We run fenced outdoor substations that feed small factories and housing from a 10 kV network. We need an oil immersed distribution transformer to replace ageing units, with no change to plinths or busbars.

1. Volume: 600 units a year.
2. Rating: 500 kVA continuous, 50 Hz, three-phase, 10 kV to 400 V with a neutral, Dyn11. The neutral carries up to 220 A.
3. Losses: at most 680 W idle and 5410 W from load, as the efficiency class sets. Impedance 4%, within a tenth.
4. It must suit a supply up to 5% high or low, in steps of 2.5%. One person sets this by hand from outside, with the supply off and the oil left in.
5. HV tests: 75 kV impulse and 35 kV AC. Bare HV parts stand at least 120 mm apart in air, with 240 mm of creepage.
6. It survives a dead short at the LV terminals for 2 s, between phases or from phase to neutral.
7. Air from -25 to 40 °C, with rain. At full load the top oil stays within 60 K of the air.
8. Crews visit once a year and only look: no topping up, no drying agent. They read the oil level, insert a 10 mm temperature probe and take an oil sample from outside.
9. Pressure from an internal fault must vent before the tank yields, and away from the terminals.
10. Envelope: 1450 mm long, 1050 mm deep, 1350 mm high. Filled mass at most 1700 kg, lifted complete by crane.
11. Plinth: M12 anchors, 660 mm apart along the length and 692 mm across.
12. Connections: M12 lugs for HV, neutral and earth; LV busbars with four 13.5 mm holes on 40 x 40 mm. Our spare bushings need tank holes of 74 mm (HV), 45 mm (LV) and 28 mm (neutral).

## Design

**Currents and load cases**

The LV line current is 500,000 / (1.732 x 400) = 722 A. The HV line takes 28.9 A, and each delta coil 16.7 A. With 4% impedance, a dead short draws 722 / 0.04 = 18 kA. Three other cases shape the tank: hot oil at full load in 40 °C air, cold oil at -25 °C, and the lift with oil in.

**Twenty-one turns settle the core**

A phase gives 231 V, so 21 LV turns make 11 V a turn. The limb is a stepped stack of oriented steel, 140 x 240 mm over all, with 293 cm² net. Flux density is 11 / (4.44 x 50 x 0.0293) = 1.69 T. Twenty turns on this core would give 1.78 T, and the idle loss, estimated at 650 W, has no room for that under 680 W.

The HV coil has 909 turns on the middle tap: 909 / 21 = 43.29, against the 43.30 wanted. A tap step is 23 turns, or 2.53%.

The LV coil is copper foil, 370 x 0.9 mm, at 722 / 333 = 2.2 A/mm². The HV coil is flat wire, 3.35 x 2.36 mm with rounded corners, at about 2.3 A/mm². Between them lie 12 mm, made of two oil ducts and a paper barrier. That gap insulates, cools and helps to set the impedance, which I estimate at 4.1%. The phases stand 18 mm apart with a barrier, and the HV layers end 30 mm from the yokes.

**Where the oil goes when it swells**

From -25 °C to a mean of 90 °C, 225 litres grow by 225 x 0.00075 x 115 = 19 litres. A conservator would take this, but it breathes and needs a drying agent. A gas cushion would let the level move by 19 litres / 0.44 m² = 43 mm. The tap contacts lie 34 mm under the cover, so the cover would have to rise, and gas pressure would call for a stiffer tank.

I let the cooling fins do it. The tank is full and is sealed at 40 °C. The hot swell of 8.4 litres, spread over 13.6 m² of fin cheek, moves each cheek by 0.6 mm on average. The price is thin sheet, 1.2 and 1.4 mm, estimated at 220 MPa under 15 kPa. Low on the fins, 0.6 m of oil makes up 5 kPa of that, so the relief valve has to open at 10 kPa. The hot swell itself takes about 8 kPa by estimate, which leaves the valve shut in service.

**Deeper fins at the rear**

The front has 16 fins and each end has 9, all 200 mm deep. With the same 16 at the rear, the cheeks there would give 16 x 2 x 0.578 x 0.2 = 3.7 m². I use 21 fins, 235 mm deep, for 5.7 m². Those 2 m² are an eighth of the whole cooling surface, and the estimated margin is smaller than that. The depth limit has room for them.

**A tap switch in 68 mm**

Only 68 mm separate the upper yoke from the cover. A rotary switch with three decks needs three 10 mm contacts and four 14 mm oil gaps, or 86 mm, so it doesn't fit. I lay the three phases in a row instead. One glass-epoxy slide carries three copper bridges past 18 fixed contacts, in a frame 60 mm high.

A pinion of 20 teeth, module 1.5, drives a rack on the slide: 60° of handle moves it 15.7 mm, one contact pitch. The 40 N on the rack is 0.6 N m at the pinion, which suits a hand. The handle drops a pin into one of five notches. Between notches it stands too high for its weather cap to start on the thread.

A screwed cap alone would let anyone move the switch live. So the cap carries a 100 mm disc, whose edge turns 3 mm from a post on the cover. A padlock through the post's eye lies over that edge, and the cap, which has to rise 31 mm to clear the handle, stays on. The padlock, with an 8 mm shackle, has to come in the box, but isn't on the parts list yet. Its key is handed out only once the 10 kV supply is off.

**Taking 722 A through the cover**

The tank hole fixes an M20 stem. In copper it carries 722 / 245 = 2.9 A/mm²; brass would make nearly four times the heat. Cast brass flags clamp on the stems and carry the busbar holes. Laminated copper links under the cover give, so that the rigid bars don't load the porcelain. Stainless strips between the LV holes keep the steel from closing a magnetic ring round one phase. Wooden forks on the upper clamp brace the phase risers when a short pushes them away from the star risers.

**Hung from the cover, carried by the floor**

The core and coils hang from the cover on four M16 rods, so every lead is connected in the open. In the tank they stand on four nitrile pads that give 2 mm, while the cover lands on stop bars that squeeze its gasket from 8 to 6 mm. Two lugs on the cover lift everything. Each takes 7300 N, or 24 MPa beside its eye (31 x 10 mm).

**One tube reads the level and vents**

A float in a tube on the cover moves an indicator behind glass. The relief valve sits on top: its spring gives 3.5 N and its disc weighs 0.4 N, over the 380 mm² of a 22 mm port. It opens at about 10 kPa; a 6 N spring would hold it shut to 17 kPa, when the fins have already yielded. Its vent blows over the tank's left end. It has no transport cap, since one left on could let the tank burst, and its hood ends in a plain nose, too thick for the pocket's cap. A closed brass pocket with an 11 mm bore takes the probe, and a valve low on the front gives samples.

**Processes for 600 a year**

- Fin walls are corrugated from S235 strip, and come flat, so a bent strip closes each corner. Tank plate is lasered, folded and welded, then painted.
- The nine aluminium clamps of the HV bushings make 5400 a year, enough for a die. It asks for 3 to 5° of draft and one parting under the toe.
- Flags, at 1800 a year, are gravity die cast with 2° of draft and stock on the palm, lug and foot for milling.
- Porcelains are turned green and fired, so their slots have play.
- Valve, gland and gauge parts are turned. Gaskets and thin board parts are die cut; end rings and wooden lead cleats are routed.

Screws, nuts, standard washers, threaded rods, grooved pins, O-rings and cable lugs are bought.

**Order of assembly**

1. Weld, leak-test and paint the tank and cover.
2. Stack the lower yoke and limbs; fit the lower clamps and feet.
3. Wind each LV coil, barrier and HV coil over one tube, lower it over its limb and wedge it.
4. Close the upper yoke, tighten the clamps, braze the LV bars, then push on their forks.
5. Fit bushings and tap switch to the cover, hang the active part and connect the leads.
6. Dry it, set the hanger nuts to the tank's depth, lower it in and bolt down.
7. Add the gauge, fill under vacuum, bleed, seal at 40 °C and test.

**Check against the brief**

1. Volume: the processes suit 600 a year.
2. Rating: voltages and currents met by calculation; the heat is judged under 7. At 220 A the M12 neutral stem runs at 2.6 A/mm².
3. Losses and impedance: to be tested. The estimates are 650 W, 4250 W and 4.1%; the idle loss has only 4% in hand.
4. Supply range: met, with 5.06% each way in four steps.
5. HV: met in air, with 218 mm between terminal caps and at least 152 mm from a cap down to the earthed clamp studs. Creepage, about 295 mm by estimate, is to be measured, and both voltage tests are to be run.
6. Short circuit: missed from phase to neutral. The neutral stem sees 18,000 / 84 = 214 A/mm² and bears that for about 0.5 s. It must become M20, with the M12 lug bolted to a flag on it: that bears 0.5 x (245 / 84)² = 4.3 s but needs a 45 mm hole. Will the buyer give up the 28 mm one? Between phases the M20 stems see 73 A/mm²; the bracing is to be tested.
7. Oil temperature: to be tested. The fins shed an estimated 5100 to 5400 W at 60 K, against about 4900 W lost. Cold: met by estimate. From 40 to -25 °C the oil shrinks by 225 x 0.00075 x 65 = 11 litres, which pulls 8 x 11 / 8.4 = 10.5 kPa on the fins, or 220 x 10.5 / 15 = 154 MPa against 235. Their fatigue between cold and hot needs a pressure-cycling test. Rain: seals and weep holes are drawn, but a spray test has to show that they work.
8. Yearly visit: the level gauge, the 11 mm bore for the 10 mm probe and the sampling valve are there, and no drying agent is needed, but their use has limits. The probe's pocket stands beside bare terminals, and whoever draws a sample can reach them too, so both jobs are done with the supply off, which costs a short outage each year. Can the buyer allow that? If not, the terminals need covers. Samples are taken with the oil still warm, as a cold sealed tank can draw air in. Each one also takes oil that nobody replaces, so the number that gauge and fins can stand without topping up must be worked out before release. About 50 mm of oil stays under the drain when the tank is emptied.
9. Venting: direction met. Pressure missed on paper, though the valve starts to open in time: the fins then bear 10 + 5 = 15 kPa, or 220 MPa, and they reach the 235 MPa of S235 at about 16 kPa. But a fault drives oil up the gauge to the valve, 0.25 m higher, which adds 2 kPa and makes 17 kPa. Full lift squeezes the spring from 4 to 9 mm, so it gives 7.9 N, and that takes (7.9 + 0.4) / 380 mm² = 22 kPa at the valve. It needs a wider valve, low on the cover, with a long, soft spring, and the first unit needs a pressure test. The heat test has to show that the valve stays shut at full load, and a road test that the spring alone keeps it tight.
10. Envelope: met, at 1312 x 927 x 1193 mm. Mass: met, at about 1500 kg summed from the parts, near the 1490 kg that the lugs are sized for; a maker's figure for this rating is 1340 kg. The complete lift is to be tested, as the tank then hangs from a cover only 6 mm thick.
11. Plinth: met, with 14 mm holes for the M12 anchors, 660 mm apart along the length and 692 mm across.
12. Connections: met as drawn, with M12 studs for HV, neutral and earth, four 13.5 mm holes on 40 x 40 mm in each LV flag, and tank holes of 74, 45 and 28 mm; the neutral's hole hangs on the answer under 6. Each HV bushing is held at three points, where the standard pattern has four.

One more trade-off and one danger remain. The fins can't bear a vacuum inside alone, so filling needs a vacuum chamber. The tap cap is locked only while its padlock hangs there, so the padlock must be on before the 10 kV supply is.

**Neutral stem and relief valve still to come**

The model that follows still has the M12 neutral stem and the small relief valve on top of the gauge. Both hold up release, as a short from phase to neutral can melt the stem, and a fault in the tank can make the fins yield.

design.py (build123d, millimetres) builds the pieces and their assembly, and ends with product, the parts list, where each made piece names the folder of its shop programs. Its other words: bodies: what moves as one, the first standing still; joins: how the copies of a body hold; joints: a tree, each at 0 in the pose drawn; after: joints that move first; holds_by: the pair that keeps a setting, or hand, or load; stops: copies that meet at the end of a range; couples: gears, screws, belts and cables; followers: pushed along until they touch; springs: their two ends; order: each copy with the way it comes from, and how far; show: about six seconds of the product at work; yearly: how many are made in a year; spec: the ratings, loads, sizes and flows of such a product; turn: leaves its place by turning; tools: tool points with their payload; harnesses: wires and cables with their ends, holds and runs, cut to length; fills: oil, gas, sand, potting or vacuum in a vessel, not drawn. Part 1 of 4:

FILE: design.py
"""Sealed oil-immersed distribution transformer: 500 kVA, 10/0.4 kV, Dyn11, corrugated tank, off-circuit taps."""
from collections import namedtuple
from functools import cache
from math import acos, copysign, cos, degrees, pi, radians, sin, sqrt, tan

from build123d import *

UP, DOWN, FRONT, REAR, LEFT, RIGHT = (0, 0, 1), (0, 0, -1), (0, -1, 0), (0, 1, 0), (-1, 0, 0), (1, 0, 0)
SIDES = (-1, 1)
ON_BASE = (Align.CENTER, Align.CENTER, Align.MIN)
FLIP, HALF_TURN = Rot(180, 0, 0), Rot(0, 0, 180)

# Ratings
HV_VOLTS, LV_VOLTS, HZ, LINE_AMPS, COIL_AMPS, LV_AMPS = 10000, 400, 50, 28.9, 16.7, 722

# Standard fasteners, by thread
FLATS = {4: 7, 5: 8, 6: 10, 8: 13, 10: 16, 12: 18, 16: 24, 20: 30}
HEAD_H = {5: 3.5, 8: 5.3, 10: 6.4}
NUT_H = {4: 3.2, 6: 5.2, 10: 8.4, 12: 10.8, 16: 14.8, 20: 18}
THIN_NUT_H = {12: 6, 16: 8, 20: 10}
WASHER = {5: (5.3, 10), 6: (6.4, 12), 8: (8.4, 16), 10: (10.5, 20), 12: (13, 24), 16: (17, 30), 20: (21, 37)}
WASHER_T = {5: 1, 6: 1.6, 8: 1.6, 10: 2, 12: 2.5, 16: 3, 20: 3}
SPRING_WASHER = {5: (5.1, 9.2), 6: (6.1, 11.8), 8: (8.1, 14.8), 10: (10.2, 18.1), 12: (12.2, 21.1), 20: (20.2, 33.6)}
SPRING_WASHER_T, SPRING_WASHER_GAP = {5: 1.2, 6: 1.6, 8: 2, 10: 2.2, 12: 2.5, 20: 4}, 1
CLEAR = {5: 5.5, 8: 9, 10: 12, 12: 13.5, 16: 17.5, 20: 21}
# Flat nitrile seals are drawn at their free thickness; this is the gap that each is squeezed to
SQUEEZED = {2: 1.6, 3: 2.4, 4: 3.2, 5: 4, 8: 6, 10: 8}
THIN_SEAL, SEAL, GLAND_SEAL, LV_SEAL, HV_SEAL, COVER_SEAL = 2, 3, 4, 4, 5, 8
SEAL_GRIP, PIN_D, PIN_RIDGES, DOWEL_HOLE, BRAZE_GAP, EDGE = 0.5, 4, 4.2, 4.1, 0.15, 0.5
# A thread runs along z, from its shoulder or run-out to its open end; reliefs and lead-ins are as deep as DIN 76 gives, by pitch
Thread = namedtuple("Thread", "male d pitch root tip relief", defaults=[False])
MALE, FEMALE = True, False
UNDERCUT, INNER_UNDERCUT, UNDERCUT_W = {0.7: 0.55, 1: 0.8, 1.5: 1.15, 1.75: 1.3, 2: 1.5, 2.5: 1.8}, 0.25, {1: 2, 1.5: 4, 2: 4}

# Base and tank
BASE_GAUGE, BASE_L, BASE_H, BASE_W, BASE_T = 660, 740, 63, 40, 5
BASE_WEB_X, BASE_HOLE_Y, BASE_HOLE = 307, 346, 14
GUSSET_Y, GUSSET_L, GUSSET_FOOT, GUSSET_H = 225, 48, 32, 34
TANK_L, TANK_W, PAN_T, PAN_H = 910, 486, 6, 130  # the floor is as thick as the relief valve's pressure asks
FLOOR_Z = BASE_H + PAN_T
WALL_Z, WALL_H, WALL_T = 186, 600, 1.2
FIN_GAP, FIN_RIM = 7, 11
Fins = namedtuple("Fins", "count pitch depth t")
FRONT_FINS, END_FINS = Fins(16, 50, 200, WALL_T), Fins(9, 50, 200, WALL_T)
REAR_FINS = Fins(21, 40, 235, 1.4)  # the HV side has the rest of the cooling surface that the losses ask
GROOVE_L, GROOVE_W, GROOVE_Y, GROOVE_FLANK = 390, 50, 90, 8
GROOVE_DEPTH = 1.2  # the grooves are shallow and not spot-welded shut
FIN_PINCH, FIN_TAPER = 1.1, 22
FIN_ROD_D, FIN_ROD_OVER, CORNER_LEG = 6, 5, 28
FIN_ROD_Z = WALL_H / 2 - FIN_RIM + FIN_ROD_D / 2
CARRIER_SIZE, CARRIER_T, CARRIER_HOLES, CARRIER_HOLE, CARRIER_Z = (138, 100), 3, (126, 88), 3.5, 633
RIM_Z, RIM_W, RIM_H, RIM_T = 846, 50, 75, 6
STOP_BAR, STOP_SHORT = SQUEEZED[COVER_SEAL], 46  # the stop bars limit the squeeze, and leave the gasket bare at the corners
TANK_LUG_X, TANK_LUG_Z, LUG_T = 424, 797, 10  # a second lug stands at the opposite corner
TANK_LUG_R, TANK_LUG_TOP, TANK_EYE_Y, TANK_EYE_D = 42, 28, 20, 20
KNEE_LEGS, KNEE_TOE, KNEE_Z = (75, 45), 8, RIM_Z - RIM_H + 6
FLOOR_PIN_D, FLOOR_PIN_H, FLOOR_PIN_TIP, FLOOR_PIN_CONE = 20, 36, 8, 14
EARTH_X, EARTH_Z, EARTH_PAD_D, EARTH_PAD_H = -332, 120, 30, 10  # on the rear of the pan
EARTH_THREAD = Thread(MALE, 12, 1.75, EARTH_PAD_H + 3, 40)

# Drain and sampling valve; z runs out from the body's shoulder
DRAIN_X, DRAIN_Z, DRAIN_PORT, DRAIN_BOSS_D, DRAIN_BOSS_H = 330, 124, 24, 35, 12
DRAIN_D, DRAIN_FLATS, DRAIN_WAY, DRAIN_CHAMBER, DRAIN_SEAT_D, DRAIN_SEAT_Z = 34, 30, 8, 19, 10, 2
DRAIN_BOSS_THREAD, DRAIN_FOOT_THREAD = Thread(FEMALE, 22, 1.5, 0, DRAIN_BOSS_H), Thread(MALE, 22, 1.5, 0, -15, True)
DRAIN_NOSE_THREAD = Thread(MALE, 24, 1.5, 19, 34, True)
DRAIN_BORE_THREAD, PLUG_THREAD = Thread(FEMALE, 16, 1.5, 16, DRAIN_NOSE_THREAD.tip), Thread(MALE, 16, 1.5, 19, 33)
PLUG_NECK, PLUG_WAY, PLUG_PORT, PLUG_PORT_Z, PLUG_SQUARE, PLUG_L = 11, 6, 5, 7.5, 10, 39
DRAIN_CAP_THREAD = Thread(FEMALE, 24, 1.5, DRAIN_NOSE_THREAD.tip + SQUEEZED[THIN_SEAL], DRAIN_NOSE_THREAD.root, True)
DRAIN_CAP_D, DRAIN_CAP_FLATS, DRAIN_CAP_HEAD_Z = 30, 27, (36, 43)

# Cover; its fittings measure z from its top face
COVER_L, COVER_W, COVER_T = TANK_L + 2 * (RIM_W - RIM_T), TANK_W + 2 * (RIM_W - RIM_T), 6
CEILING_Z = RIM_Z + STOP_BAR
COVER_Z = CEILING_Z + COVER_T
BOLT_PITCH, LONG_BOLTS, END_BOLTS = 106, 10, 6
BOLT_X, BOLT_Y = BOLT_PITCH * (LONG_BOLTS - 1) / 2, BOLT_PITCH * (END_BOLTS - 1) / 2
COVER_LUG_X, COVER_LUG_Y, COVER_LUG_W, COVER_EYE_Z, COVER_EYE_D = 387, 18, 56, 38, 25  # over the centre of mass, so that the active part hangs plumb
BOND_AT = (-2.5 * BOLT_PITCH, BOLT_Y)  # the strap that bonds cover and rim is at the rear
BLEED_AT, BLEED_D, BLEED_WASHER, BLEED_WASHER_T = (-436, -112), 10, (18, 10.7), 1.5
BLEED_HOLE, BLEED_BOSS_D, BLEED_BOSS_THREAD = 10.5, 20, Thread(FEMALE, BLEED_D, 1.5, 0, 13)
FILLER_AT, FILLER_CAP_D, FILLER_CAP_Z = (-420, -70), 60, (7, 50)
FILLER_H, FILLER_BORE, FILLER_PORT, FILLER_SKIRT = 36, 38, 25, 54  # filled to 2 under its lip, the gauge reads normal
FILLER_KEY, FILLER_KEY_DEPTH, CHIP_ROOM = 14, 7, 1.5  # socket for a hexagon key 14
FILLER_THREAD, FILLER_CAP_THREAD = Thread(MALE, 48, 2, 17, FILLER_H), Thread(FEMALE, 48, 2, FILLER_H + SQUEEZED[SEAL], 20, True)
POCKET_AT, POCKET_FLANGE_D, POCKET_D, POCKET_FLATS, POCKET_HEX_Z, POCKET_BORE = (-272, -122), 37, 31, 27, (6, 18), 11
POCKET_FOOT_THREAD, POCKET_NOSE_THREAD = Thread(MALE, 20, 1.5, SQUEEZED[THIN_SEAL], -22, True), Thread(MALE, 16, 1.5, 25, 42, True)
WELL_D, WELL_Z, WELL_FLOOR, POCKET_BOSS_D, POCKET_BOSS_H = 14, (-90, -14), 5, 35, 16
POCKET_BOSS_THREAD = Thread(FEMALE, 20, 1.5, 0, POCKET_BOSS_H)
POCKET_CAP_D, POCKET_CAP_RIM, POCKET_CAP_TOP, POCKET_CAP_FLUTES = 26, 6, 46, (6, 15.5, 4)  # flutes: count, radius of their centres, radius
POCKET_CAP_THREAD = Thread(FEMALE, 16, 1.5, POCKET_NOSE_THREAD.tip, 26, True)

# Bushings
HV_PITCH, HV_Y, HV_HOLE, HV_STUD_CIRCLE = 250, 188, 74, 123  # tank hole 24/250 (12 to 36 kV), with three studs where the standard has four
HV_FLANGE_Z, HV_LEDGE_Z, HV_TOP_Z, HV_TAIL_Z = 22, 168, 191, -51  # ledge and tail
HV_TAIL_R, HV_FLANGE_R, HV_BODY_R, HV_WAIST_R, HV_HEAD_R = 35, 51, 31, 17, 27
HV_SHEDS = ((51, 72), (54, 110), (52, 150))  # radius, underside of the rim
HV_RING_R, HV_RING_Z, HV_CAP_D, DOME_H, FIBRE_T = 24.5, (192, 201), 32, 5, 1.5
HV_ROD_D, HV_ROD_Z, HV_LUG_Z, LUG_TONGUE = 12, (-79, 245), -65, 1.5
HV_VENT_W, HV_VENT_DEPTH, HV_VENT_Z = 2, 1.5, (197, 220)
HV_ROD_THREADS = Thread(MALE, HV_ROD_D, 1.75, HV_TAIL_Z - 5, HV_ROD_Z[0]), Thread(MALE, HV_ROD_D, 1.75, HV_RING_Z[1] + 3, HV_ROD_Z[1])
HV_BORE, HV_THROAT, HV_THROAT_Z, HV_NECK, NOTCH_D, NOTCH_X, NOTCH_H = 32, 25, 146, 14, 8, 11.5, 17
HV_COLLAR_D, HV_COLLAR_H, COLLAR_PIN_X, COLLAR_PIN_L, CENTRING_Z, CENTRING_T = 22, 12, 6.2, 8, -45, 4
HV_COLLAR_Z = HV_LEDGE_Z - SQUEEZED[HV_SEAL] - HV_COLLAR_H
LUG_L, LUG_BARREL_R, LUG_ANGLES = 26, 3.8, (140, 40, 40)
CLAW_ANGLES, CLAW_H, CLAW_W, CLAW_R, CLAW_TOE_X, CLAW_BACK_X = (-90, 30, 150), 36, 23, 8, -19.5, 14.5
CLAW_HOLE, CLAW_HEEL_X, CLAW_SLANT, CLAW_DRAFT, CLAW_TAPER = 11, 5, 45, 3, 5
CLAW_CORE, CLAW_CORE_X, CLAW_ROOF = (4, 12, 1.8), -10.5, 4
LV_PITCH, LV_Y, NEUTRAL_X = 149, -145, 273
# Bushing 1/630 and bushing 1/250: stem and its pitch, tank hole, radii of shed, waist and cap, height of the shed, tops of porcelain, cap and stem,
# the gasket's bore and the collar's spanner size
# Their stems are copper in place of brass, so that the M20 carries the full 722 A
LV = dict(stem=20, pitch=2.5, hole=45, shed=44, waist=28, cap=23.5, rim=40, top=58, cap_top=83, stem_top=147, gasket=58, flats=36)
NEUTRAL = dict(stem=12, pitch=1.75, hole=28, shed=37, waist=19, cap=21, rim=37, top=55, cap_top=80, stem_top=131, gasket=50, flats=27)
LV_FOOT_Z, LV_RIM_T, LV_WAIST_DROP, LV_WASHER_D = 10, 5, 10, 45
LV_SPIGOT_Z, LV_COLLAR_Z, LV_COLLAR_H, INLAY_W = -14, -49, 16, 6
KEY_SLOT_DEPTH, KEY_SLOT_PLAY, GASKET_STEP, STEM_SEAL_W, STOP_RING_GAP = 5, 1, 1.5, 6, 2.5
LV_INNER_Z, NEUTRAL_LUG_Z = LV_COLLAR_Z + LV_COLLAR_H + FIBRE_T, NEUTRAL["cap_top"] + NUT_H[12] + 2 * WASHER_T[12]
FLAG_Z, FLAG_BARREL_D, FLAG_BARREL_H = 110, 35, 50
FLAG_W, FLAG_T, FLAG_PALM, FLAG_FACE_Z, FLAG_HOLES_Z, FLAG_HOLES = 74, 10, (58, 132), 54, 95, 40
PINCH_Y, PINCH_Z, PINCH_W, PINCH_EDGE, PINCH_HOLE, PINCH_ROOT_Y, SLIT_W, SLIT_Y = -27, (12, 37), 16, 12, 11, -16.5, 2, -7
FLAG_THREAD, FLAG_BORE_DEPTH, CAST_STOCK, FOOT_STOCK, CAST_DRAFT = Thread(FEMALE, LV["stem"], LV["pitch"], 40, 0), 45, 1, 3.5, 2

# Oil gauge and relief valve
GAUGE_AT, GAUGE_D, GAUGE_BORE = (-384, -162), 42.4, 34.4
GAUGE_NECK_Z, GAUGE_COLLAR_Z, GAUGE_TOP_Z, GAUGE_PORT, GAUGE_BOSS_D, GAUGE_COLLAR_D = 13, 31, 268, 32, 54, 60
GAUGE_BOSS_THREAD, GAUGE_SEAL_D = Thread(MALE, 42, 1.5, GAUGE_NECK_Z, 26.4, True), (40, 33)
GAUGE_COLLAR_THREAD = Thread(FEMALE, 42, 1.5, GAUGE_BOSS_THREAD.tip + SQUEEZED[THIN_SEAL], GAUGE_NECK_Z + SQUEEZED[THIN_SEAL], True)
GAUGE_TUBE_THREAD = Thread(FEMALE, 36, 1.5, GAUGE_TOP_Z - 14, GAUGE_TOP_Z)
GAUGE_SCREW_D, GAUGE_SCREW_L, GAUGE_SCREW_Z, GAUGE_SCREW_ANGLE = 5, 8, 21, -118
GAUGE_SCREW_R = GAUGE_BOSS_THREAD.d / 2 + GAUGE_SCREW_L
WINDOW_Z, WINDOW_SIZE, WINDOW_R, WINDOW_ANGLES = 197, (23, 24), 3.5, (-80, 40, 160)
FLOAT_Z, FLOAT_D, FLOAT_H, FLOAT_SOCKET = -49, 22, 147, 16  # it hangs through the cover, and leaves the port open round it
GLASS_D, GLASS_WALL, GLASS_L, GLASS_SEAL_D = 33, 2, 124, (34, 28)
GUIDE_SEAT, GUIDE_T, GUIDE_H, GUIDE_STOP, GUIDE_HUB = 36, 8, 23, 14, 10
GUIDE_HOLES, INDICATOR_HOLES = (6, 9.5, 4.25), (6, 7.5, 2.75)  # count, radius of their centres, radius
INDICATOR_D, INDICATOR_H, INDICATOR_WALL, INDICATOR_HUB = 24, 36, 1.5, 8
INDICATOR_Z = WINDOW_Z - INDICATOR_H / 2
STEM_D, STEM_Z, STEM_KEY_D, STEM_KEY_Z = 4, FLOAT_Z + FLOAT_H - FLOAT_SOCKET, 2.8, (3, 7)  # a groove keys the stem in the float
STEM_THREAD, INDICATOR_THREAD = Thread(MALE, STEM_D, 0.7, INDICATOR_Z - STEM_Z - 1, INDICATOR_Z - STEM_Z + 13), Thread(FEMALE, STEM_D, 0.7, 0, INDICATOR_HUB)
RELIEF_D, RELIEF_FLATS, RELIEF_BORE, HOOD_Z, HOOD_D, HOOD_TOP_Z, HOOD_R = 47, 41, 22, 281, 50, 314, 12
SEAT_Z, SEAT_H, DISC_Z, DISC_D, DISC_T, DISC_HUB, DISC_GUIDE, HOOD_CEILING_Z, RELIEF_LIFT = 290, 2, 292.7, 30, 2.3, 12, 8, 308, 5
RELIEF_FOOT_THREAD = Thread(MALE, 36, 1.5, GAUGE_TOP_Z + SQUEEZED[THIN_SEAL], GAUGE_TOP_Z - 11, True)
GLASS_Z = RELIEF_FOOT_THREAD.tip - SQUEEZED[SEAL] - GLASS_L  # the relief body presses the glass onto the guide, with a seal at each end
GUIDE_Z = GLASS_Z - SQUEEZED[SEAL] - GUIDE_T
RELIEF_TOP_THREAD, HOOD_THREAD = Thread(MALE, 40, 1, HOOD_Z, SEAT_Z - SEAT_H, True), Thread(FEMALE, 40, 1, SEAT_Z, HOOD_Z)
VENT_SIZE, VENT_Z, VENT_ANGLE = (28, 12), SEAT_Z + 7, 150  # blows over the tank's end, away from the terminals
WEEP_D, WEEP_Z, WEEP_ANGLE = 2, SEAT_Z - SEAT_H / 2, 90  # drains rain from round the seat
GLASS_WEEP_D = 3  # drains the rain that the windows let in between tube and glass
GLASS_WEEP_Z, GLASS_WEEP_ANGLE = GLASS_Z + GLASS_WEEP_D / 2, WINDOW_ANGLES[-1]
HOOD_NOSE_D, HOOD_NOSE_Z, DISC_TOP_Z, DISC_GRIP_D, DISC_GRIP_Z = 18, 328, 335, 6, (329, 333)  # the nose is too thick for the pocket's cap, which would lock the valve
RELIEF_SPRING = dict(wire=1, outer=16, active_coils=3, free_length=17, fitted_length=HOOD_CEILING_Z - DISC_Z - DISC_T)

# Core: stepped oblong section of 293 cm2 net, 1.69 T at 11 V a turn
PACKETS = ((140, 150), (130, 182), (110, 210), (90, 224), (70, 234), (50, 240))  # strip width, stack over it
CORE_W, CORE_T = PACKETS[0][0], PACKETS[-1][1]
LIMB_PITCH, WINDOW_H, LAMINATION_T = 290, 410, 0.23
LIMB_X = (-LIMB_PITCH, 0, LIMB_PITCH)  # phases C, B, A
CORE_Y = 25  # leaves the LV bars room in front
LIMB_BANDS, LIMB_BAND_PITCH, BAND_W, BAND_T = 4, 100, 25, 0.5
FOOT_W, FOOT_L, FOOT_T, FOOT_BOLT, FOOT_HOLE, FOOT_SINK, FLOOR_PIN_Y, CRADLE_T = 70, 350, 12, 10, 22, 35, 127, 5
PAD_SIZE, PAD_T, PAD_Y = (40, 30), 10, 85  # the active part's weight squeezes the four pads by 2
FOOT_Z = FLOOR_Z + SQUEEZED[PAD_T]
LOWER_YOKE_Z = FOOT_Z + FOOT_T + CRADLE_T + CORE_W / 2
UPPER_YOKE_Z = LOWER_YOKE_Z + CORE_W + WINDOW_H
CORE_Z = (LOWER_YOKE_Z + UPPER_YOKE_Z) / 2

# Coils: wound one on the other, with a flat at each end; half widths inside and outside
COIL_H, COIL_FLAT = 390, 40
LV_TURNS, LV_FOIL, HV_TURNS, TAP_TURNS, HV_WIRE, TURN_PITCH = 21, (370, 0.9), 909, 23, (3.35, 2.36), 3.6
TUBE_X, LV_X, BARRIER_X, HV_X = (72.5, 73.5), (73.5, 95), (99.1, 102.9), (107, 136)  # 12 from LV to HV, and 18 between phases
COIL_Z, COIL_TOP_Z = CORE_Z - COIL_H / 2, CORE_Z + COIL_H / 2
END_RING_H, END_RING_HOLE, END_RING_GAP, COIL_BANDS, COIL_BAND_PITCH = 20, 6, 70, 3, 110
DUCT_W, DUCT_ANGLES, DUCT_SWEEP, DUCT_FLAT = 4, (58, 80), 14, 28
# How much longer than wide each half is: the ducts add to the ends of both windings
TUBE_LONG = (CORE_T - CORE_W) / 2
LV_LONG, HV_LONG = TUBE_LONG + DUCT_W, TUBE_LONG + 2 * DUCT_W
STICK_W, STICK_T, STICK_Y, STICK_ANGLES, BOARD_T, WEDGE_W, WEDGE_T = 8, 4, 35, (15, 55), 3, 40, 2
BARRIER_W, SHIELD_W = 260, 220
PHASE_BARRIER_X, BARRIER_Z = HV_X[1] + BAND_T + BOARD_T / 2, CORE_Z - WINDOW_H / 2 + 2 * BOARD_T
BLOCK_SIZE, BLOCK_X = (30, 74, 38), 55
PRESSURE_SIZE, PRESSURE_T, PRESSURE_SLOT = (730, 67), 6, (76, 10)

# Clamping frame
CLAMP_L, CLAMP_H, CLAMP_W, CLAMP_T, CLAMP_MITRE, CLAMP_SCREW = 860, 80, 50, 8, 30, 8
CLAMP_Y, FLANGE_HOLE_Y = CORE_T / 2 + BOARD_T, 153
LOWER_CLAMP_Z, UPPER_CLAMP_Z = COIL_Z - BLOCK_SIZE[2] - PRESSURE_T - CLAMP_H, COIL_TOP_Z + BLOCK_SIZE[2] + PRESSURE_T
CLAMP_TOP_Z = UPPER_CLAMP_Z + CLAMP_H
YOKE_STUD_X, YOKE_STUD_L, TIE_ROD_X, TIE_ROD_L = 410, 325, LIMB_PITCH / 2, 540
SLEEVE_D, SLEEVE_BORE = 18, 12.5
BEAM_L, BEAM_H, BEAM_W = 340, 20, 40
BEAM_Z = CEILING_Z - BEAM_H
HANGER_X, HANGER_D, HANGER_L, HANGER_TOP_Z = 378, 16, 125, CEILING_Z - 1  # the nuts at the clamps are set to the measured depth of each tank
STRAP_X, STRAP_W, STRAP_T, STRAP_DEPTH, STRAP_EDGE = -75, 20, 1, 50, 12

# LV bars: 40 x 8, welded to the foil's ends and brazed to one another; laminated links to the bushings
BAR_W, BAR_T, LINK_W, LINK_T, LINK_FOIL, LINK_EDGE, LINK_SLOT, LINK_BOW, LINK_R = 40, 8, 60, 5, 0.2, 24, 6, 16, 12
START_BAR_Y, FINISH_BAR_Y = -LV_X[0] - TUBE_LONG - BAR_T / 2, -LV_X[1] - LV_LONG - 1.5 * BAR_T
PHASE_Y, PHASE_BEND_Z, PHASE_Z = -172, COIL_TOP_Z + 29, 728
STAR_Y, STAR_BEND_Z, STAR_Z = -194, COIL_TOP_Z + 13, 682
CLEAT_Z, CLEAT_T, LV_CLEAT_SCREWS, HV_CLEAT_SCREWS = UPPER_CLAMP_Z + CLAMP_T, 18, 36, (-310, -30, 30, 310)
LV_CLEAT_L, LV_CLEAT_HEEL, FORK_W, FORK_RELIEF = 66, 12, BAR_W + 0.6, 8
HV_CLEAT_L, HV_CLEAT_NOSE, CLEAT_HEEL, CLEAT_WINDOW = 660, 7, 17, 44
TAP_LEAD_HOLE, LINE_LEAD_HOLE = 5, 6.5

# Tap changer: five positions, one pinion step apart
TAP_X, TAP_Y, TAP_Z = 135, 68, 818
MODULE, TEETH, PRESSURE_ANGLE, BACKLASH, RACK_GAPS = 1.5, 20, 20, 0.15, 19
TAP_STEP, TAP_LIFT, INDEX_PIN_L, STOP_PIN_L = 60, 8, 28, 32
PINION_R = MODULE * TEETH / 2
TAP_END, TAP_OVER = 2 * TAP_STEP, 2  # the stops lie a little past the last notches
TAP_RANGE = TAP_END + TAP_OVER
TAP_PITCH, TAP_TRAVEL = PINION_R * radians(TAP_STEP), PINION_R * radians(TAP_RANGE)
SWITCH_X, TAP_GROUP_PITCH = -115, 120
TAP_GROUP_X = (SWITCH_X - TAP_GROUP_PITCH, SWITCH_X, SWITCH_X + TAP_GROUP_PITCH)
SLIDE_X, RACK_X, SLIDE_T, SLIDE_H, BRIDGE_PLAY = (-328, 85), (55, 188), 16, 20, 0.1
RACK_PIN_X = (RACK_X[0] + 2 * PIN_D, SLIDE_X[1] - 2 * PIN_D)
SLIDE_Y = TAP_Y - PINION_R + MODULE - SLIDE_T / 2
FRAME_T, GUIDE_BAR_X, GUIDE_BAR_Z, CONTACT_BAR_X, CONTACT_BAR_H = 8, (-350, 190), (-20, 28), (-305, 75), 30
GUIDE_FACE_Y, CONTACT_Y, CONTACT_HEAD = SLIDE_Y - SLIDE_T / 2, SLIDE_Y + SLIDE_T / 2 + 2, 4  # the bridge springs hold the slide against the guide bar
CONTACT_BAR_Y, CONTACT_L = CONTACT_Y + CONTACT_HEAD, 30
BRIDGE_SIZE, BRIDGE_T, BRIDGE_POCKET, BRIDGE_SPRING_L = (26, 10), 13, 13, 10
BRIDGE_SEAT_Y = SLIDE_Y + SLIDE_T / 2 - BRIDGE_POCKET
TAB_X, TAB_SIZE, TAB_HOLE, PLATE_SCREW_X = -335, (25, 22), 7, 42  # the guide bar's hole for the welded tab is wide
GLAND_D, GLAND_FOOT_Z, GEAR_PLATE_T, GLAND_NUT_H, CROWN_Z, INDEX_Z = 36, -26, 12, 24, (32, 42), 36.5
FRAME_SCREW_Z = COVER_Z + GLAND_FOOT_Z + GEAR_PLATE_T / 2
FRAME_SCREW_X = (TAB_X, TAP_X - PLATE_SCREW_X, TAP_X + PLATE_SCREW_X)
GLAND_SPIGOT, GLAND_PRESS, GLAND_FLANGE, GLAND_POCKET, CROWN_D, CROWN_BORE, NOTCH_W, NOTCH_LEAD = 30, 0.06, 54, 18, 33, 24, 4.2, 1.5
NOTCH_ANGLES = [-90 + angle for angle in range(-2 * TAP_STEP, 3 * TAP_STEP, TAP_STEP)]
GLAND_THREAD, GLAND_NUT_THREAD = Thread(MALE, GLAND_D, 1.5, -3, CROWN_Z[0]), Thread(FEMALE, GLAND_D, 1.5, GLAND_NUT_H, 0)
GLAND_NUT_D, GLAND_NUT_RIM, GLAND_NUT_FLUTES = 80, 4, (6, 41, 11)  # flutes: count, radius of their centres, radius
TAP_CAP_D, TAP_CAP_Z, TAP_CAP_THREAD = 42, (57, 60), Thread(FEMALE, GLAND_D, 1.5, 36, GLAND_NUT_H + SQUEEZED[THIN_SEAL])
LOCK_DISC_D, LOCK_DISC_T, LOCK_GAP, LOCK_POST_W, LOCK_EYE_Z, LOCK_EYE_D = 100, 3, 2, 26, 70, 10  # the eye takes a padlock with an 8 mm shackle
# Between two notches the wing stands so high that the cap's thread can't start
WING_Z, WING_W, TOMMY_D, POINTER_Y, POINTER_W, POINTER_DEPTH = (45, 56.5), 8, 5, (-2, -12), 1, 0.3
SHAFT_D, SHAFT_PLAY, SHAFT_TOP_Z, SHAFT_RINGS_Z, RING_GROOVE = 12, 0.05, 42, (3, 15), (8.5, 3)
PINION_Z, PINION_T, PINION_HUB, PINION_PIN_Z, SHAFT_SPRING_L = -51, 8, 24, -38.5, 30
SHAFT_SPRING = dict(wire=1.2, outer=16, active_coils=6, free_length=49, fitted_length=SHAFT_SPRING_L)  # draws the index pin into its notch with 20 N
BRIDGE_SPRING = dict(wire=0.8, outer=6.5, active_coils=5, free_length=15, fitted_length=BRIDGE_SPRING_L)  # 22 N on each pair of contacts
CONTACT_D, CONTACT_CUP, CONTACT_THREAD = 10, (3, 7), Thread(MALE, 6, 1, CONTACT_HEAD + 5, CONTACT_L - 8)
BRIDGE_EDGE, BRIDGE_HOLE, FRAME_SCREW_D, TIE_SIZE, TIE_Z, TIE_RELIEF, TIE_PLAY = 0.6, 7, 5, (56, 60), 3, 4, 0.5
PLATE_EDGE, PLATE_CHEEK, PLATE_BACK, STOP_SLOT_W, PLATE_TAP_DEPTHS = 8, 22, (20, 26), 5, (12, 16)

# HV leads: paper-covered copper, dressed behind the coils
LEAD_Y, LANE_Y, LEAD_PITCH, LEAD_SLANT = 222, 218, 9, 30  # between clamp and wall, and higher up between clamp and rim
TAP_LANE_X, TAP_DROP_X = (-182, -80, 100), (-198, -92, 198)
HV_Z = (COIL_Z + END_RING_H, COIL_TOP_Z - END_RING_H)
# The outer layer is the tapped one: from its foot 6, 4, 2, a break of one pitch, then 3, 5, 7
TAP_PLACES = {6: 0, 4: TAP_TURNS, 2: 2 * TAP_TURNS, 3: 2 * TAP_TURNS + 1, 5: 3 * TAP_TURNS + 1, 7: 4 * TAP_TURNS + 1}
TAP_OFF_COIL, TAP_JOG_Z = 3, (HV_Z[1] - 3, HV_Z[1] + 13)
START_Y, FINISH_Y = CORE_Y + HV_X[0] + LV_LONG + 3.5, CORE_Y + HV_X[1] + HV_LONG - 1.5
JUMPER_X, JUMPER_Y, JUMPER_Z = 22, 202, (COIL_TOP_Z + 8, COIL_TOP_Z + 28)
TAP_BEND_Z, LINE_BEND_Z, LINE_OUT_Z = CLEAT_Z + 39, CLEAT_Z + 33, COIL_TOP_Z - 2
CUP_RUN, LUG_RUN, LINE_RISE, TAP_RISE = 14, 48, 45, 26


def spread(count, pitch):
    """Evenly spaced places about zero."""
    return [(k - (count - 1) / 2) * pitch for k in range(count)]


def polar(radius, angle):
    return radius * cos(radians(angle)), radius * sin(radians(angle))


def corners(x, y):
    return [(i * x, j * y) for j in SIDES for i in SIDES]


COVER_BOLTS = [(x, y) for y in spread(END_BOLTS, BOLT_PITCH) for x in spread(LONG_BOLTS, BOLT_PITCH) if abs(x) == BOLT_X or abs(y) == BOLT_Y]
HV_AT = [(x, HV_Y) for x in spread(3, HV_PITCH)]
LV_AT = [(x, LV_Y) for x in spread(3, LV_PITCH)]
CONTACT_X = [group + x for group in TAP_GROUP_X for x in spread(6, TAP_PITCH)]


# Sketches that several pieces share

def outline(points, plane=Plane.XZ):
    """A closed outline through (u, v) points; a third number rounds that corner."""
    with BuildSketch(plane) as sketch:
        with BuildLine():
            Polyline(*[p[:2] for p in points], close=True)
        make_face()
        for u, v, radius in [p for p in points if len(p) == 3]:
            fillet(sketch.vertices().sort_by_distance((u, v, 0))[0], radius)
    return sketch.sketch


def mirrored(half):
    """The points of a symmetric outline, from those of its right half."""
    return [*half, *[(-u, *rest) for u, *rest in reversed(half) if u]]


def flats(across, z, sides=6):
    """What is cut from a round to leave spanner flats."""
    with BuildSketch(Plane.XY.offset(z)) as sketch:
        Circle(across)
        RegularPolygon(across / 2, sides, major_radius=False, mode=Mode.SUBTRACT)
    return sketch.sketch


def flutes(count, centres, radius, z=0, first=0):
    """Circles evenly round the axis, for finger grips and oil holes."""
    with BuildSketch(Plane.XY.offset(z)) as sketch, PolarLocations(centres, count, first):
        Circle(radius)
    return sketch.sketch


def full_turns_from(thread):
    return thread.root + copysign(UNDERCUT_W[thread.pitch], thread.tip - thread.root) if thread.relief else thread.root


def threaded(thread):
    """Outline points of a thread from its root to its tip: relief groove or run-out, crest, lead-in."""
    male, d, pitch, root, tip, relief = thread
    r, way = d / 2, copysign(1, tip - root)
    lead, groove = (-UNDERCUT[pitch], -UNDERCUT[pitch]) if male else (EDGE, INNER_UNDERCUT)
    edge = full_turns_from(thread)
    start = [(r + groove, root), (r + groove, edge), (r, edge)] if relief else [(r, root)]
    return [*start, (r, tip - way * abs(lead)), (r + lead, tip)]


def threaded_through(thread):
    """The same for a thread that is open at both ends."""
    return [*threaded(thread._replace(root=thread.tip, tip=thread.root))[:0:-1], *threaded(thread)[1:]]


def core_r(thread):
    """The radius of the hole that an inside thread is cut in."""
    return (thread.d - thread.pitch) / 2


def ring(outer, bore, height):
    """A washer, disc, rod or tube standing on z = 0."""
    with BuildPart() as part:
        with BuildSketch():
            Circle(outer / 2)
            if bore:
                Circle(bore / 2, mode=Mode.SUBTRACT)
        extrude(amount=height)
    return part.part


def weld_boss(outer, thread):
    """A threaded boss that is welded on at z = 0."""
    r, h = outer / 2, thread.tip
    with BuildPart() as part:
        revolve(outline([*threaded(thread), (r - EDGE, h), (r, h - EDGE), (r, 0)]), Axis.Z)
    return part.part


def coil_spring(size):
    return ring(size["outer"], size["outer"] - 2 * size["wire"], size["fitted_length"])  # the room that the coils fill


def slab(length, width, height):
    with BuildPart() as part:
        Box(length, width, height, align=ON_BASE)
    return part.part


def channel(height, width, wall, plane):
    # A rolled channel, without the taper of its flanges and its root radii
    return outline([(0, 0), (width, 0), (width, wall), (wall, wall), (wall, height - wall), (width, height - wall), (width, height), (0, height)], plane)


# Tank

def make_base_channel():
    with BuildPart() as part:
        extrude(channel(BASE_H, BASE_W, BASE_T, Plane.XZ), BASE_L / 2, both=True)
        with Locations((BASE_GAUGE / 2 - BASE_WEB_X, 0, 0)), GridLocations(0, 2 * BASE_HOLE_Y, 1, 2):
            Cylinder(BASE_HOLE / 2, BASE_T, align=ON_BASE, mode=Mode.SUBTRACT)  # M12 anchors on the 660 gauge
    return part.part


def make_gusset():
    with BuildPart() as part:
        extrude(outline([(0, 0), (GUSSET_L, 0), (GUSSET_FOOT, -GUSSET_H), (0, -GUSSET_H)]), PAN_T / 2, both=True)
    return part.part


def pan_section(inset, plane):
    y = TANK_W / 2 - inset
    return outline(mirrored([(y, inset, 2 * PAN_T - inset), (y, PAN_H)]), plane)


def make_pan():
    with BuildPart() as part:
        extrude(pan_section(0, Plane.YZ), TANK_L / 2, both=True)
        extrude(pan_section(PAN_T, Plane.YZ), TANK_L / 2, both=True, mode=Mode.SUBTRACT)
        with BuildSketch(Plane.XZ), Locations((DRAIN_X, DRAIN_Z - BASE_H)):
            Circle(DRAIN_PORT / 2)
        extrude(amount=TANK_W, mode=Mode.SUBTRACT)
    return part.part


def make_pan_end():
    with BuildPart() as part:
        extrude(pan_section(PAN_T, Plane.YZ), PAN_T / 2, both=True)
    return part.part


def fin_rod_y(fins):
    return fins.t + fins.depth - FIN_ROD_D / 2


def fin(fins, inset):
    """A fin's outside (inset 0) or the oil room in it (inset by the sheet): pinched ends, round nose, a groove in each cheek."""
    half, end, depth = FIN_GAP / 2 + fins.t - inset, WALL_H / 2 - FIN_RIM, fins.t + fins.depth - inset
    top = [(half, end - FIN_TAPER), (half - FIN_PINCH, end - inset), (fins.t - inset / 2, end + FIN_PINCH - inset)]
    with BuildPart() as part:
        extrude(outline(mirrored([*[(u, -v) for u, v in reversed(top)], *top])), depth, dir=REAR)
        extrude(outline(mirrored([(half, 0), (half, depth, 3.4 - inset)]), Plane.XY), WALL_H / 2, both=True, mode=Mode.INTERSECT)
        for side in SIDES:
            with BuildSketch(Plane((side * half, GROOVE_Y, 0), x_dir=UP, z_dir=(-side, 0, 0))):
                SlotOverall(GROOVE_L, GROOVE_W)
            with BuildSketch(Plane((side * (half - GROOVE_DEPTH), GROOVE_Y, 0), x_dir=UP, z_dir=(-side, 0, 0))):
                SlotOverall(GROOVE_L - 2 * GROOVE_FLANK, GROOVE_W - 2 * GROOVE_FLANK)
            loft(ruled=True, mode=Mode.SUBTRACT)
        with Locations(*[(0, fin_rod_y(fins), side * FIN_ROD_Z) for side in SIDES]):
            Box(fins.pitch, FIN_ROD_D + 2 * inset, FIN_ROD_D + 2 * inset, mode=Mode.SUBTRACT)  # flat seats for the rods
    return part.part


def fin_wall(length, fins):
    outside, room = fin(fins, 0), fin(fins, fins.t)
    with BuildPart() as part:
        Box(length, fins.t, WALL_H, align=(Align.CENTER, Align.MIN, Align.MIN))
        with Locations((0, 0, WALL_H / 2)), GridLocations(fins.pitch, 0, fins.count, 1):
            add(outside)
            add(room, mode=Mode.SUBTRACT)
    return part.part


def make_long_wall():
    return fin_wall(TANK_L, FRONT_FINS)


def make_rear_wall():
    return fin_wall(TANK_L, REAR_FINS)


def make_end_wall():
    return fin_wall(TANK_W, END_FINS)


def make_corner_strip():
    # The lap round each corner is a strip of its own, as the fin walls come flat
    leg, t = WALL_T - CORNER_LEG, WALL_T
    with BuildPart() as part:
        extrude(outline([(leg, 0), (0, 0, t), (0, leg), (t, leg), (t, t, 2 * t), (leg, t)], Plane.XY), WALL_H, dir=UP)
    return part.part


def fin_rod(fins):
    with BuildPart() as part:
        with BuildSketch(Plane.YZ):
            Circle(FIN_ROD_D / 2)
        extrude(amount=(fins.count - 1) * fins.pitch / 2 + FIN_ROD_OVER, both=True)
    return part.part


def make_long_fin_rod():
    return fin_rod(FRONT_FINS)


def make_rear_fin_rod():
    return fin_rod(REAR_FINS)


def make_end_fin_rod():
    return fin_rod(END_FINS)


def rim_angle(length, bolts):
    """Mitred angle with its heel on the x axis; the corner holes are drilled through the welded mitres."""
    with BuildPart() as part:
        extrude(outline([(0, 0), (RIM_W, 0), (RIM_W, -RIM_T), (RIM_T, -RIM_T), (RIM_T, -RIM_H), (0, -RIM_H)], Plane.YZ), length / 2, both=True)
        extrude(outline(mirrored([(length / 2 - RIM_W, 0), (length / 2, RIM_W)]), Plane.XY), RIM_H, dir=DOWN, mode=Mode.INTERSECT)
        with Locations((0, BOLT_Y - TANK_W / 2 + RIM_T, 0)), GridLocations(BOLT_PITCH, 0, bolts, 1):
            Hole(CLEAR[10] / 2)
    return part.part


def make_long_rim():
    return rim_angle(COVER_L, LONG_BOLTS)


def make_end_rim():
    return rim_angle(COVER_W, END_BOLTS)


def make_long_stop_bar():
    return slab(COVER_L - 2 * STOP_SHORT, STOP_BAR, STOP_BAR)


def make_end_stop_bar():
    return slab(COVER_W - 2 * STOP_SHORT, STOP_BAR, STOP_BAR)


def make_tank_lug():
    """Welded to both legs of the rim; it lashes the unit down in transport, and lifts the open tank."""
    r, top = TANK_LUG_R, RIM_Z - RIM_T - TANK_LUG_Z
    with BuildPart() as part:
        with BuildSketch(Plane.YZ):
            with BuildLine():
                CenterArc((0, 0), r, -90, 90)
                TangentArc((r, 0), (TANK_LUG_TOP, top), tangent=(0, 1))
                Polyline((TANK_LUG_TOP, top), (0, top), (0, -r))
            make_face()
            with Locations((0, WALL_Z + WALL_H - TANK_LUG_Z)):
                Rectangle(REAR_FINS.t, r, align=(Align.MIN, Align.MAX), mode=Mode.SUBTRACT)  # steps over the fin wall's lap
            with Locations((TANK_EYE_Y, 0)):
                Circle(TANK_EYE_D / 2, mode=Mode.SUBTRACT)
        extrude(amount=LUG_T / 2, both=True)
    return part.part


def make_rim_knee():
    # In the rim's corner behind a tank lug: it passes the lug's twist on to the end rim
    long, short = KNEE_LEGS
    with BuildPart() as part:
        extrude(outline([(0, 0), (long, 0), (long, -KNEE_TOE), (KNEE_TOE, -short), (0, -short)], Plane.XY), PAN_T, dir=UP)
    return part.part


def make_plate_carrier():
    with BuildPart() as part:
        with BuildSketch():
            RectangleRounded(*CARRIER_SIZE, 1.5)
            with GridLocations(*CARRIER_HOLES, 2, 2):
                Circle(CARRIER_HOLE / 2, mode=Mode.SUBTRACT)
        extrude(amount=CARRIER_T)
    return part.part


def make_floor_pin():
    # Keeps the active part from shifting in transport
    r, h = FLOOR_PIN_D / 2, FLOOR_PIN_H
    with BuildPart() as part:
        revolve(outline([(0, 0), (r, 0), (r, h - FLOOR_PIN_CONE), (FLOOR_PIN_TIP / 2, h), (0, h)]), Axis.Z)
    return part.part


def make_earth_stud():
    # Stud M12 for the earthing lug
    r, h = EARTH_PAD_D / 2, EARTH_PAD_H
    with BuildPart() as part:
        revolve(outline([(0, 0), (r, 0), (r, h - EDGE), (r - EDGE, h), (EARTH_THREAD.d / 2, h), *threaded(EARTH_THREAD), (0, EARTH_THREAD.tip)]), Axis.Z)
    return part.part


# Drain and sampling valve

def make_drain_boss():
    return weld_boss(DRAIN_BOSS_D, DRAIN_BOSS_THREAD)


def make_drain_gasket():
    return ring(DRAIN_D, DRAIN_FOOT_THREAD.d, THIN_SEAL)


def make_drain_body():
    r, way, mouth, room, seat, collar = DRAIN_D / 2, DRAIN_WAY / 2, DRAIN_SEAT_D / 2, DRAIN_CHAMBER / 2, DRAIN_SEAT_Z, DRAIN_NOSE_THREAD.root
    outside = [*threaded(DRAIN_FOOT_THREAD)[::-1], (r, 0), (r, collar - 1), (r - 2.5, collar), *threaded(DRAIN_NOSE_THREAD)]
    inside = [*threaded(DRAIN_BORE_THREAD)[::-1], (room, DRAIN_BORE_THREAD.root), (room, seat), (mouth, seat), (way, seat + way - mouth),
              (way, DRAIN_FOOT_THREAD.tip)]
    with BuildPart() as part:
        revolve(outline(outside + inside), Axis.Z)
        extrude(flats(DRAIN_FLATS, seat), collar - seat, mode=Mode.SUBTRACT)
    return part.part


def make_drain_plug():
    # Its cone shuts the seat; backed off, oil passes by the cross hole and out through the middle
    neck, way, head, floor = PLUG_NECK / 2, PLUG_WAY / 2, PLUG_THREAD.d / 2 - UNDERCUT[PLUG_THREAD.pitch], PLUG_PORT_Z - PLUG_PORT / 2 - EDGE
    tip = DRAIN_SEAT_D / 2 - DRAIN_SEAT_Z
    with BuildPart() as part:
        revolve(outline([(0, 0), (tip, 0), (neck, neck - tip), (neck, PLUG_THREAD.root), *threaded_through(PLUG_THREAD), (head, PLUG_L - EDGE), (head - EDGE, PLUG_L),
                         (way, PLUG_L), (way, floor), (0, floor)]), Axis.Z)
        extrude(flats(PLUG_SQUARE, PLUG_THREAD.tip, sides=4), PLUG_L, mode=Mode.SUBTRACT)
        with Locations(Plane((0, 0, PLUG_PORT_Z), z_dir=FRONT)):
            Hole(PLUG_PORT / 2)
    return part.part


def make_drain_cap():
    r, room, ledge, (low, top) = DRAIN_CAP_D / 2, PLUG_THREAD.d / 2, DRAIN_CAP_THREAD.root, DRAIN_CAP_HEAD_Z
    with BuildPart() as part:
        revolve(outline([(0, PLUG_L + 1), (room, PLUG_L + 1), (room, ledge), *threaded(DRAIN_CAP_THREAD), (r, DRAIN_CAP_THREAD.tip), (r, top - 1), (r - 2, top), (0, top)]), Axis.Z)
        extrude(flats(DRAIN_CAP_FLATS, low), top - low, mode=Mode.SUBTRACT)
    return part.part


def make_drain_cap_seal():
    return ring(DRAIN_CAP_THREAD.d, PLUG_THREAD.d, THIN_SEAL)


# Cover and its small fittings

def make_cover():
    with BuildPart() as part:
        with BuildSketch():
            RectangleRounded(COVER_L, COVER_W, 2)
            for places, d in ((COVER_BOLTS, CLEAR[10]), (HV_AT, HV_HOLE), (LV_AT, LV["hole"]), ([(NEUTRAL_X, LV_Y)], NEUTRAL["hole"]),
                              ([(TAP_X, TAP_Y)], GLAND_D + 0.5), ([GAUGE_AT], GAUGE_PORT), ([FILLER_AT], FILLER_PORT),
                              ([POCKET_AT], CLEAR[POCKET_FOOT_THREAD.d]), ([BLEED_AT], BLEED_HOLE)):
                with Locations(*places):
                    Circle(d / 2, mode=Mode.SUBTRACT)
            with Locations((0, LV_Y)):
                Rectangle(2 * LV_PITCH, INLAY_W, mode=Mode.SUBTRACT)
        extrude(amount=COVER_T)
    return part.part


def make_cover_inlay():
    # Non-magnetic, welded in flush between two LV holes, so that no steel ring closes round one phase
    return slab(LV_PITCH - LV["hole"], INLAY_W, COVER_T)


def make_cover_gasket():
    with BuildPart() as part:
        with BuildSketch():
            RectangleRounded(COVER_L - 2 * STOP_BAR - 6, COVER_W - 2 * STOP_BAR - 6, 3)
            RectangleRounded(TANK_L, TANK_W, 6, mode=Mode.SUBTRACT)
            with Locations(*COVER_BOLTS):
                Circle(CLEAR[10] / 2, mode=Mode.SUBTRACT)
        extrude(amount=COVER_SEAL)
    return part.part


def make_cover_lug():
    with BuildPart() as part:
        with BuildSketch(Plane.XZ):
            Rectangle(COVER_LUG_W, COVER_EYE_Z, align=(Align.CENTER, Align.MIN))
            with Locations((0, COVER_EYE_Z)):
                Circle(COVER_LUG_W / 2)
                Circle(COVER_EYE_D / 2, mode=Mode.SUBTRACT)
        extrude(amount=LUG_T / 2, both=True)
    return part.part


def make_bond_strap():
    # Folded round the edges of cover and rim, on the bare seats of one cover bolt
    t, edge, low = STRAP_T, COVER_W / 2 - BOLT_Y + 3, RIM_Z - RIM_T - COVER_Z
    with BuildPart() as part:
        extrude(outline([(-STRAP_EDGE, 0), (edge, 0, 2 * t), (edge, low, 2 * t), (-STRAP_EDGE, low), (-STRAP_EDGE, low - t), (edge + t, low - t, 3 * t),
                         (edge + t, t, 3 * t), (-STRAP_EDGE, t)], Plane.YZ), STRAP_W / 2, both=True)
        Hole(CLEAR[10] / 2)
    return part.part


def make_cover_beam():
    # Flat bar under a cover lug; two hanger rods are screwed into it
    with BuildPart() as part:
        Box(BEAM_W, BEAM_L, BEAM_H, align=ON_BASE)
        with GridLocations(0, 2 * FLANGE_HOLE_Y, 1, 2):
            Hole(HANGER_D / 2)
    return part.part


def make_filler_neck():
    r = FILLER_BORE / 2
    with BuildPart() as part:
        revolve(outline([(r, 0), (FILLER_THREAD.d / 2, 0), *threaded(FILLER_THREAD), (r + EDGE, FILLER_H), (r, FILLER_H - EDGE)]), Axis.Z)
    return part.part


def make_filler_seal():
    return ring(FILLER_THREAD.d - 1, 0, SEAL)


def make_filler_cap():
    r, skirt, (low, top) = FILLER_CAP_D / 2, FILLER_SKIRT / 2, FILLER_CAP_Z
    with BuildPart() as part:
        revolve(outline([(0, FILLER_CAP_THREAD.root), *threaded(FILLER_CAP_THREAD), (skirt, FILLER_CAP_THREAD.tip - 2.5), (skirt, low),
                         (r - EDGE, low), (r, low + EDGE), (r, top, 2.5), (0, top)]), Axis.Z)
        with Locations((0, 0, top)):
            Hole(FILLER_KEY / 2, FILLER_KEY_DEPTH + CHIP_ROOM)
        with BuildSketch(Plane.XY.offset(top)):
            RegularPolygon(FILLER_KEY / 2 + 0.05, 6, major_radius=False)
        extrude(amount=-FILLER_KEY_DEPTH, mode=Mode.SUBTRACT)
    return part.part


def make_bleed_boss():
    return weld_boss(BLEED_BOSS_D, BLEED_BOSS_THREAD)  # under the cover


def make_pocket_boss():
    return weld_boss(POCKET_BOSS_D, POCKET_BOSS_THREAD)  # under the cover


def make_pocket_gasket():
    return ring(POCKET_FLANGE_D + 1, POCKET_FOOT_THREAD.d, THIN_SEAL)


def make_thermometer_pocket():
    flange, r, neck, (low, high) = POCKET_FLANGE_D / 2, POCKET_D / 2, POCKET_NOSE_THREAD.d / 2 + 1, POCKET_HEX_Z
    bore, socket = POCKET_BORE / 2, (WELL_D + BRAZE_GAP) / 2
    with BuildPart() as part:
        revolve(outline([*threaded(POCKET_FOOT_THREAD)[::-1], (flange, POCKET_FOOT_THREAD.root), (flange, low - 2), (r, low), (r, high), (neck, high + 4),
                         (neck, POCKET_NOSE_THREAD.root), *threaded(POCKET_NOSE_THREAD), (bore, POCKET_NOSE_THREAD.tip),
                         (bore, WELL_Z[1]), (socket, WELL_Z[1]), (socket, POCKET_FOOT_THREAD.tip)]), Axis.Z)
        extrude(flats(POCKET_FLATS, low), high, mode=Mode.SUBTRACT)
    return part.part


def make_pocket_well():
    # The blind tube that stands in the top oil
    r, bore, (low, top) = WELL_D / 2, POCKET_BORE / 2, WELL_Z
    with BuildPart() as part:
        revolve(outline([(0, low), (r - 1, low), (r, low + 1), (r, top), (bore, top), (bore, low + WELL_FLOOR), (0, low + WELL_FLOOR - bore * tan(radians(20)))]), Axis.Z)
    return part.part

def make_pocket_cap():
    r, low = POCKET_CAP_D / 2, POCKET_CAP_THREAD.tip
    with BuildPart() as part:
        revolve(outline([(0, POCKET_CAP_THREAD.root), *threaded(POCKET_CAP_THREAD), (r - 1, low), (r, low + 1), (r, POCKET_CAP_TOP, 4), (0, POCKET_CAP_TOP)]), Axis.Z)
        extrude(flutes(*POCKET_CAP_FLUTES, z=low + POCKET_CAP_RIM), POCKET_CAP_TOP, mode=Mode.SUBTRACT)
    return part.part


# Oil gauge with the relief valve on top

def radial(angle, z):
    """An upright plane through the axis that looks out at that angle."""
    return Plane((0, 0, z), x_dir=polar(1, angle + 90), z_dir=polar(1, angle))


def make_gauge_boss():
    port, r = GAUGE_PORT / 2, GAUGE_BOSS_D / 2
    with BuildPart() as part:
        revolve(outline([(port, 0), (r, 0), (r, GAUGE_NECK_Z - EDGE), (r - EDGE, GAUGE_NECK_Z), *threaded(GAUGE_BOSS_THREAD), (port, GAUGE_BOSS_THREAD.tip)]), Axis.Z)
    return part.part


def make_gauge_gasket():
    return ring(GAUGE_BOSS_D + 2, GAUGE_BOSS_THREAD.d, THIN_SEAL)  # keeps rain out of the thread


def make_gauge_seal():
    return ring(*GAUGE_SEAL_D, THIN_SEAL)  # on the end of the boss, so that no oil reaches the thread and the set screw's hole


def make_gauge_collar():
    r, bore, low, top = GAUGE_COLLAR_D / 2, GAUGE_PORT / 2, GAUGE_COLLAR_THREAD.tip, GAUGE_COLLAR_Z
    with BuildPart() as part:
        revolve(outline([*threaded(GAUGE_COLLAR_THREAD), (r - EDGE, low), (r, low + EDGE), (r, top - 3), (r - 4, top), (bore, top), (bore, GAUGE_COLLAR_THREAD.root)]), Axis.Z)
        with BuildSketch(radial(GAUGE_SCREW_ANGLE, GAUGE_SCREW_Z)):
            Circle(GAUGE_SCREW_D / 2)
        extrude(amount=r, mode=Mode.SUBTRACT)
    return part.part


def make_gauge_tube():
    inner, seat, outer, step = GAUGE_BORE / 2, GUIDE_SEAT / 2, GAUGE_D / 2, GUIDE_Z + GUIDE_T
    with BuildPart() as part:
        revolve(outline([(outer, GAUGE_COLLAR_Z), (seat, GAUGE_COLLAR_Z), (seat, step), (inner, step), (inner, GAUGE_TUBE_THREAD.root),
                         *threaded(GAUGE_TUBE_THREAD), (outer, GAUGE_TOP_Z)]), Axis.Z)
        with BuildSketch(*[radial(angle, WINDOW_Z) for angle in WINDOW_ANGLES]):
            RectangleRounded(*WINDOW_SIZE, WINDOW_R)
        with BuildSketch(radial(GLASS_WEEP_ANGLE, GLASS_WEEP_Z)):
            Circle(GLASS_WEEP_D / 2)
        extrude(amount=outer, mode=Mode.SUBTRACT)
    return part.part


def make_sight_glass():
    return ring(GLASS_D, GLASS_D - 2 * GLASS_WALL, GLASS_L)


def make_glass_seal():
    return ring(*GLASS_SEAL_D, SEAL)
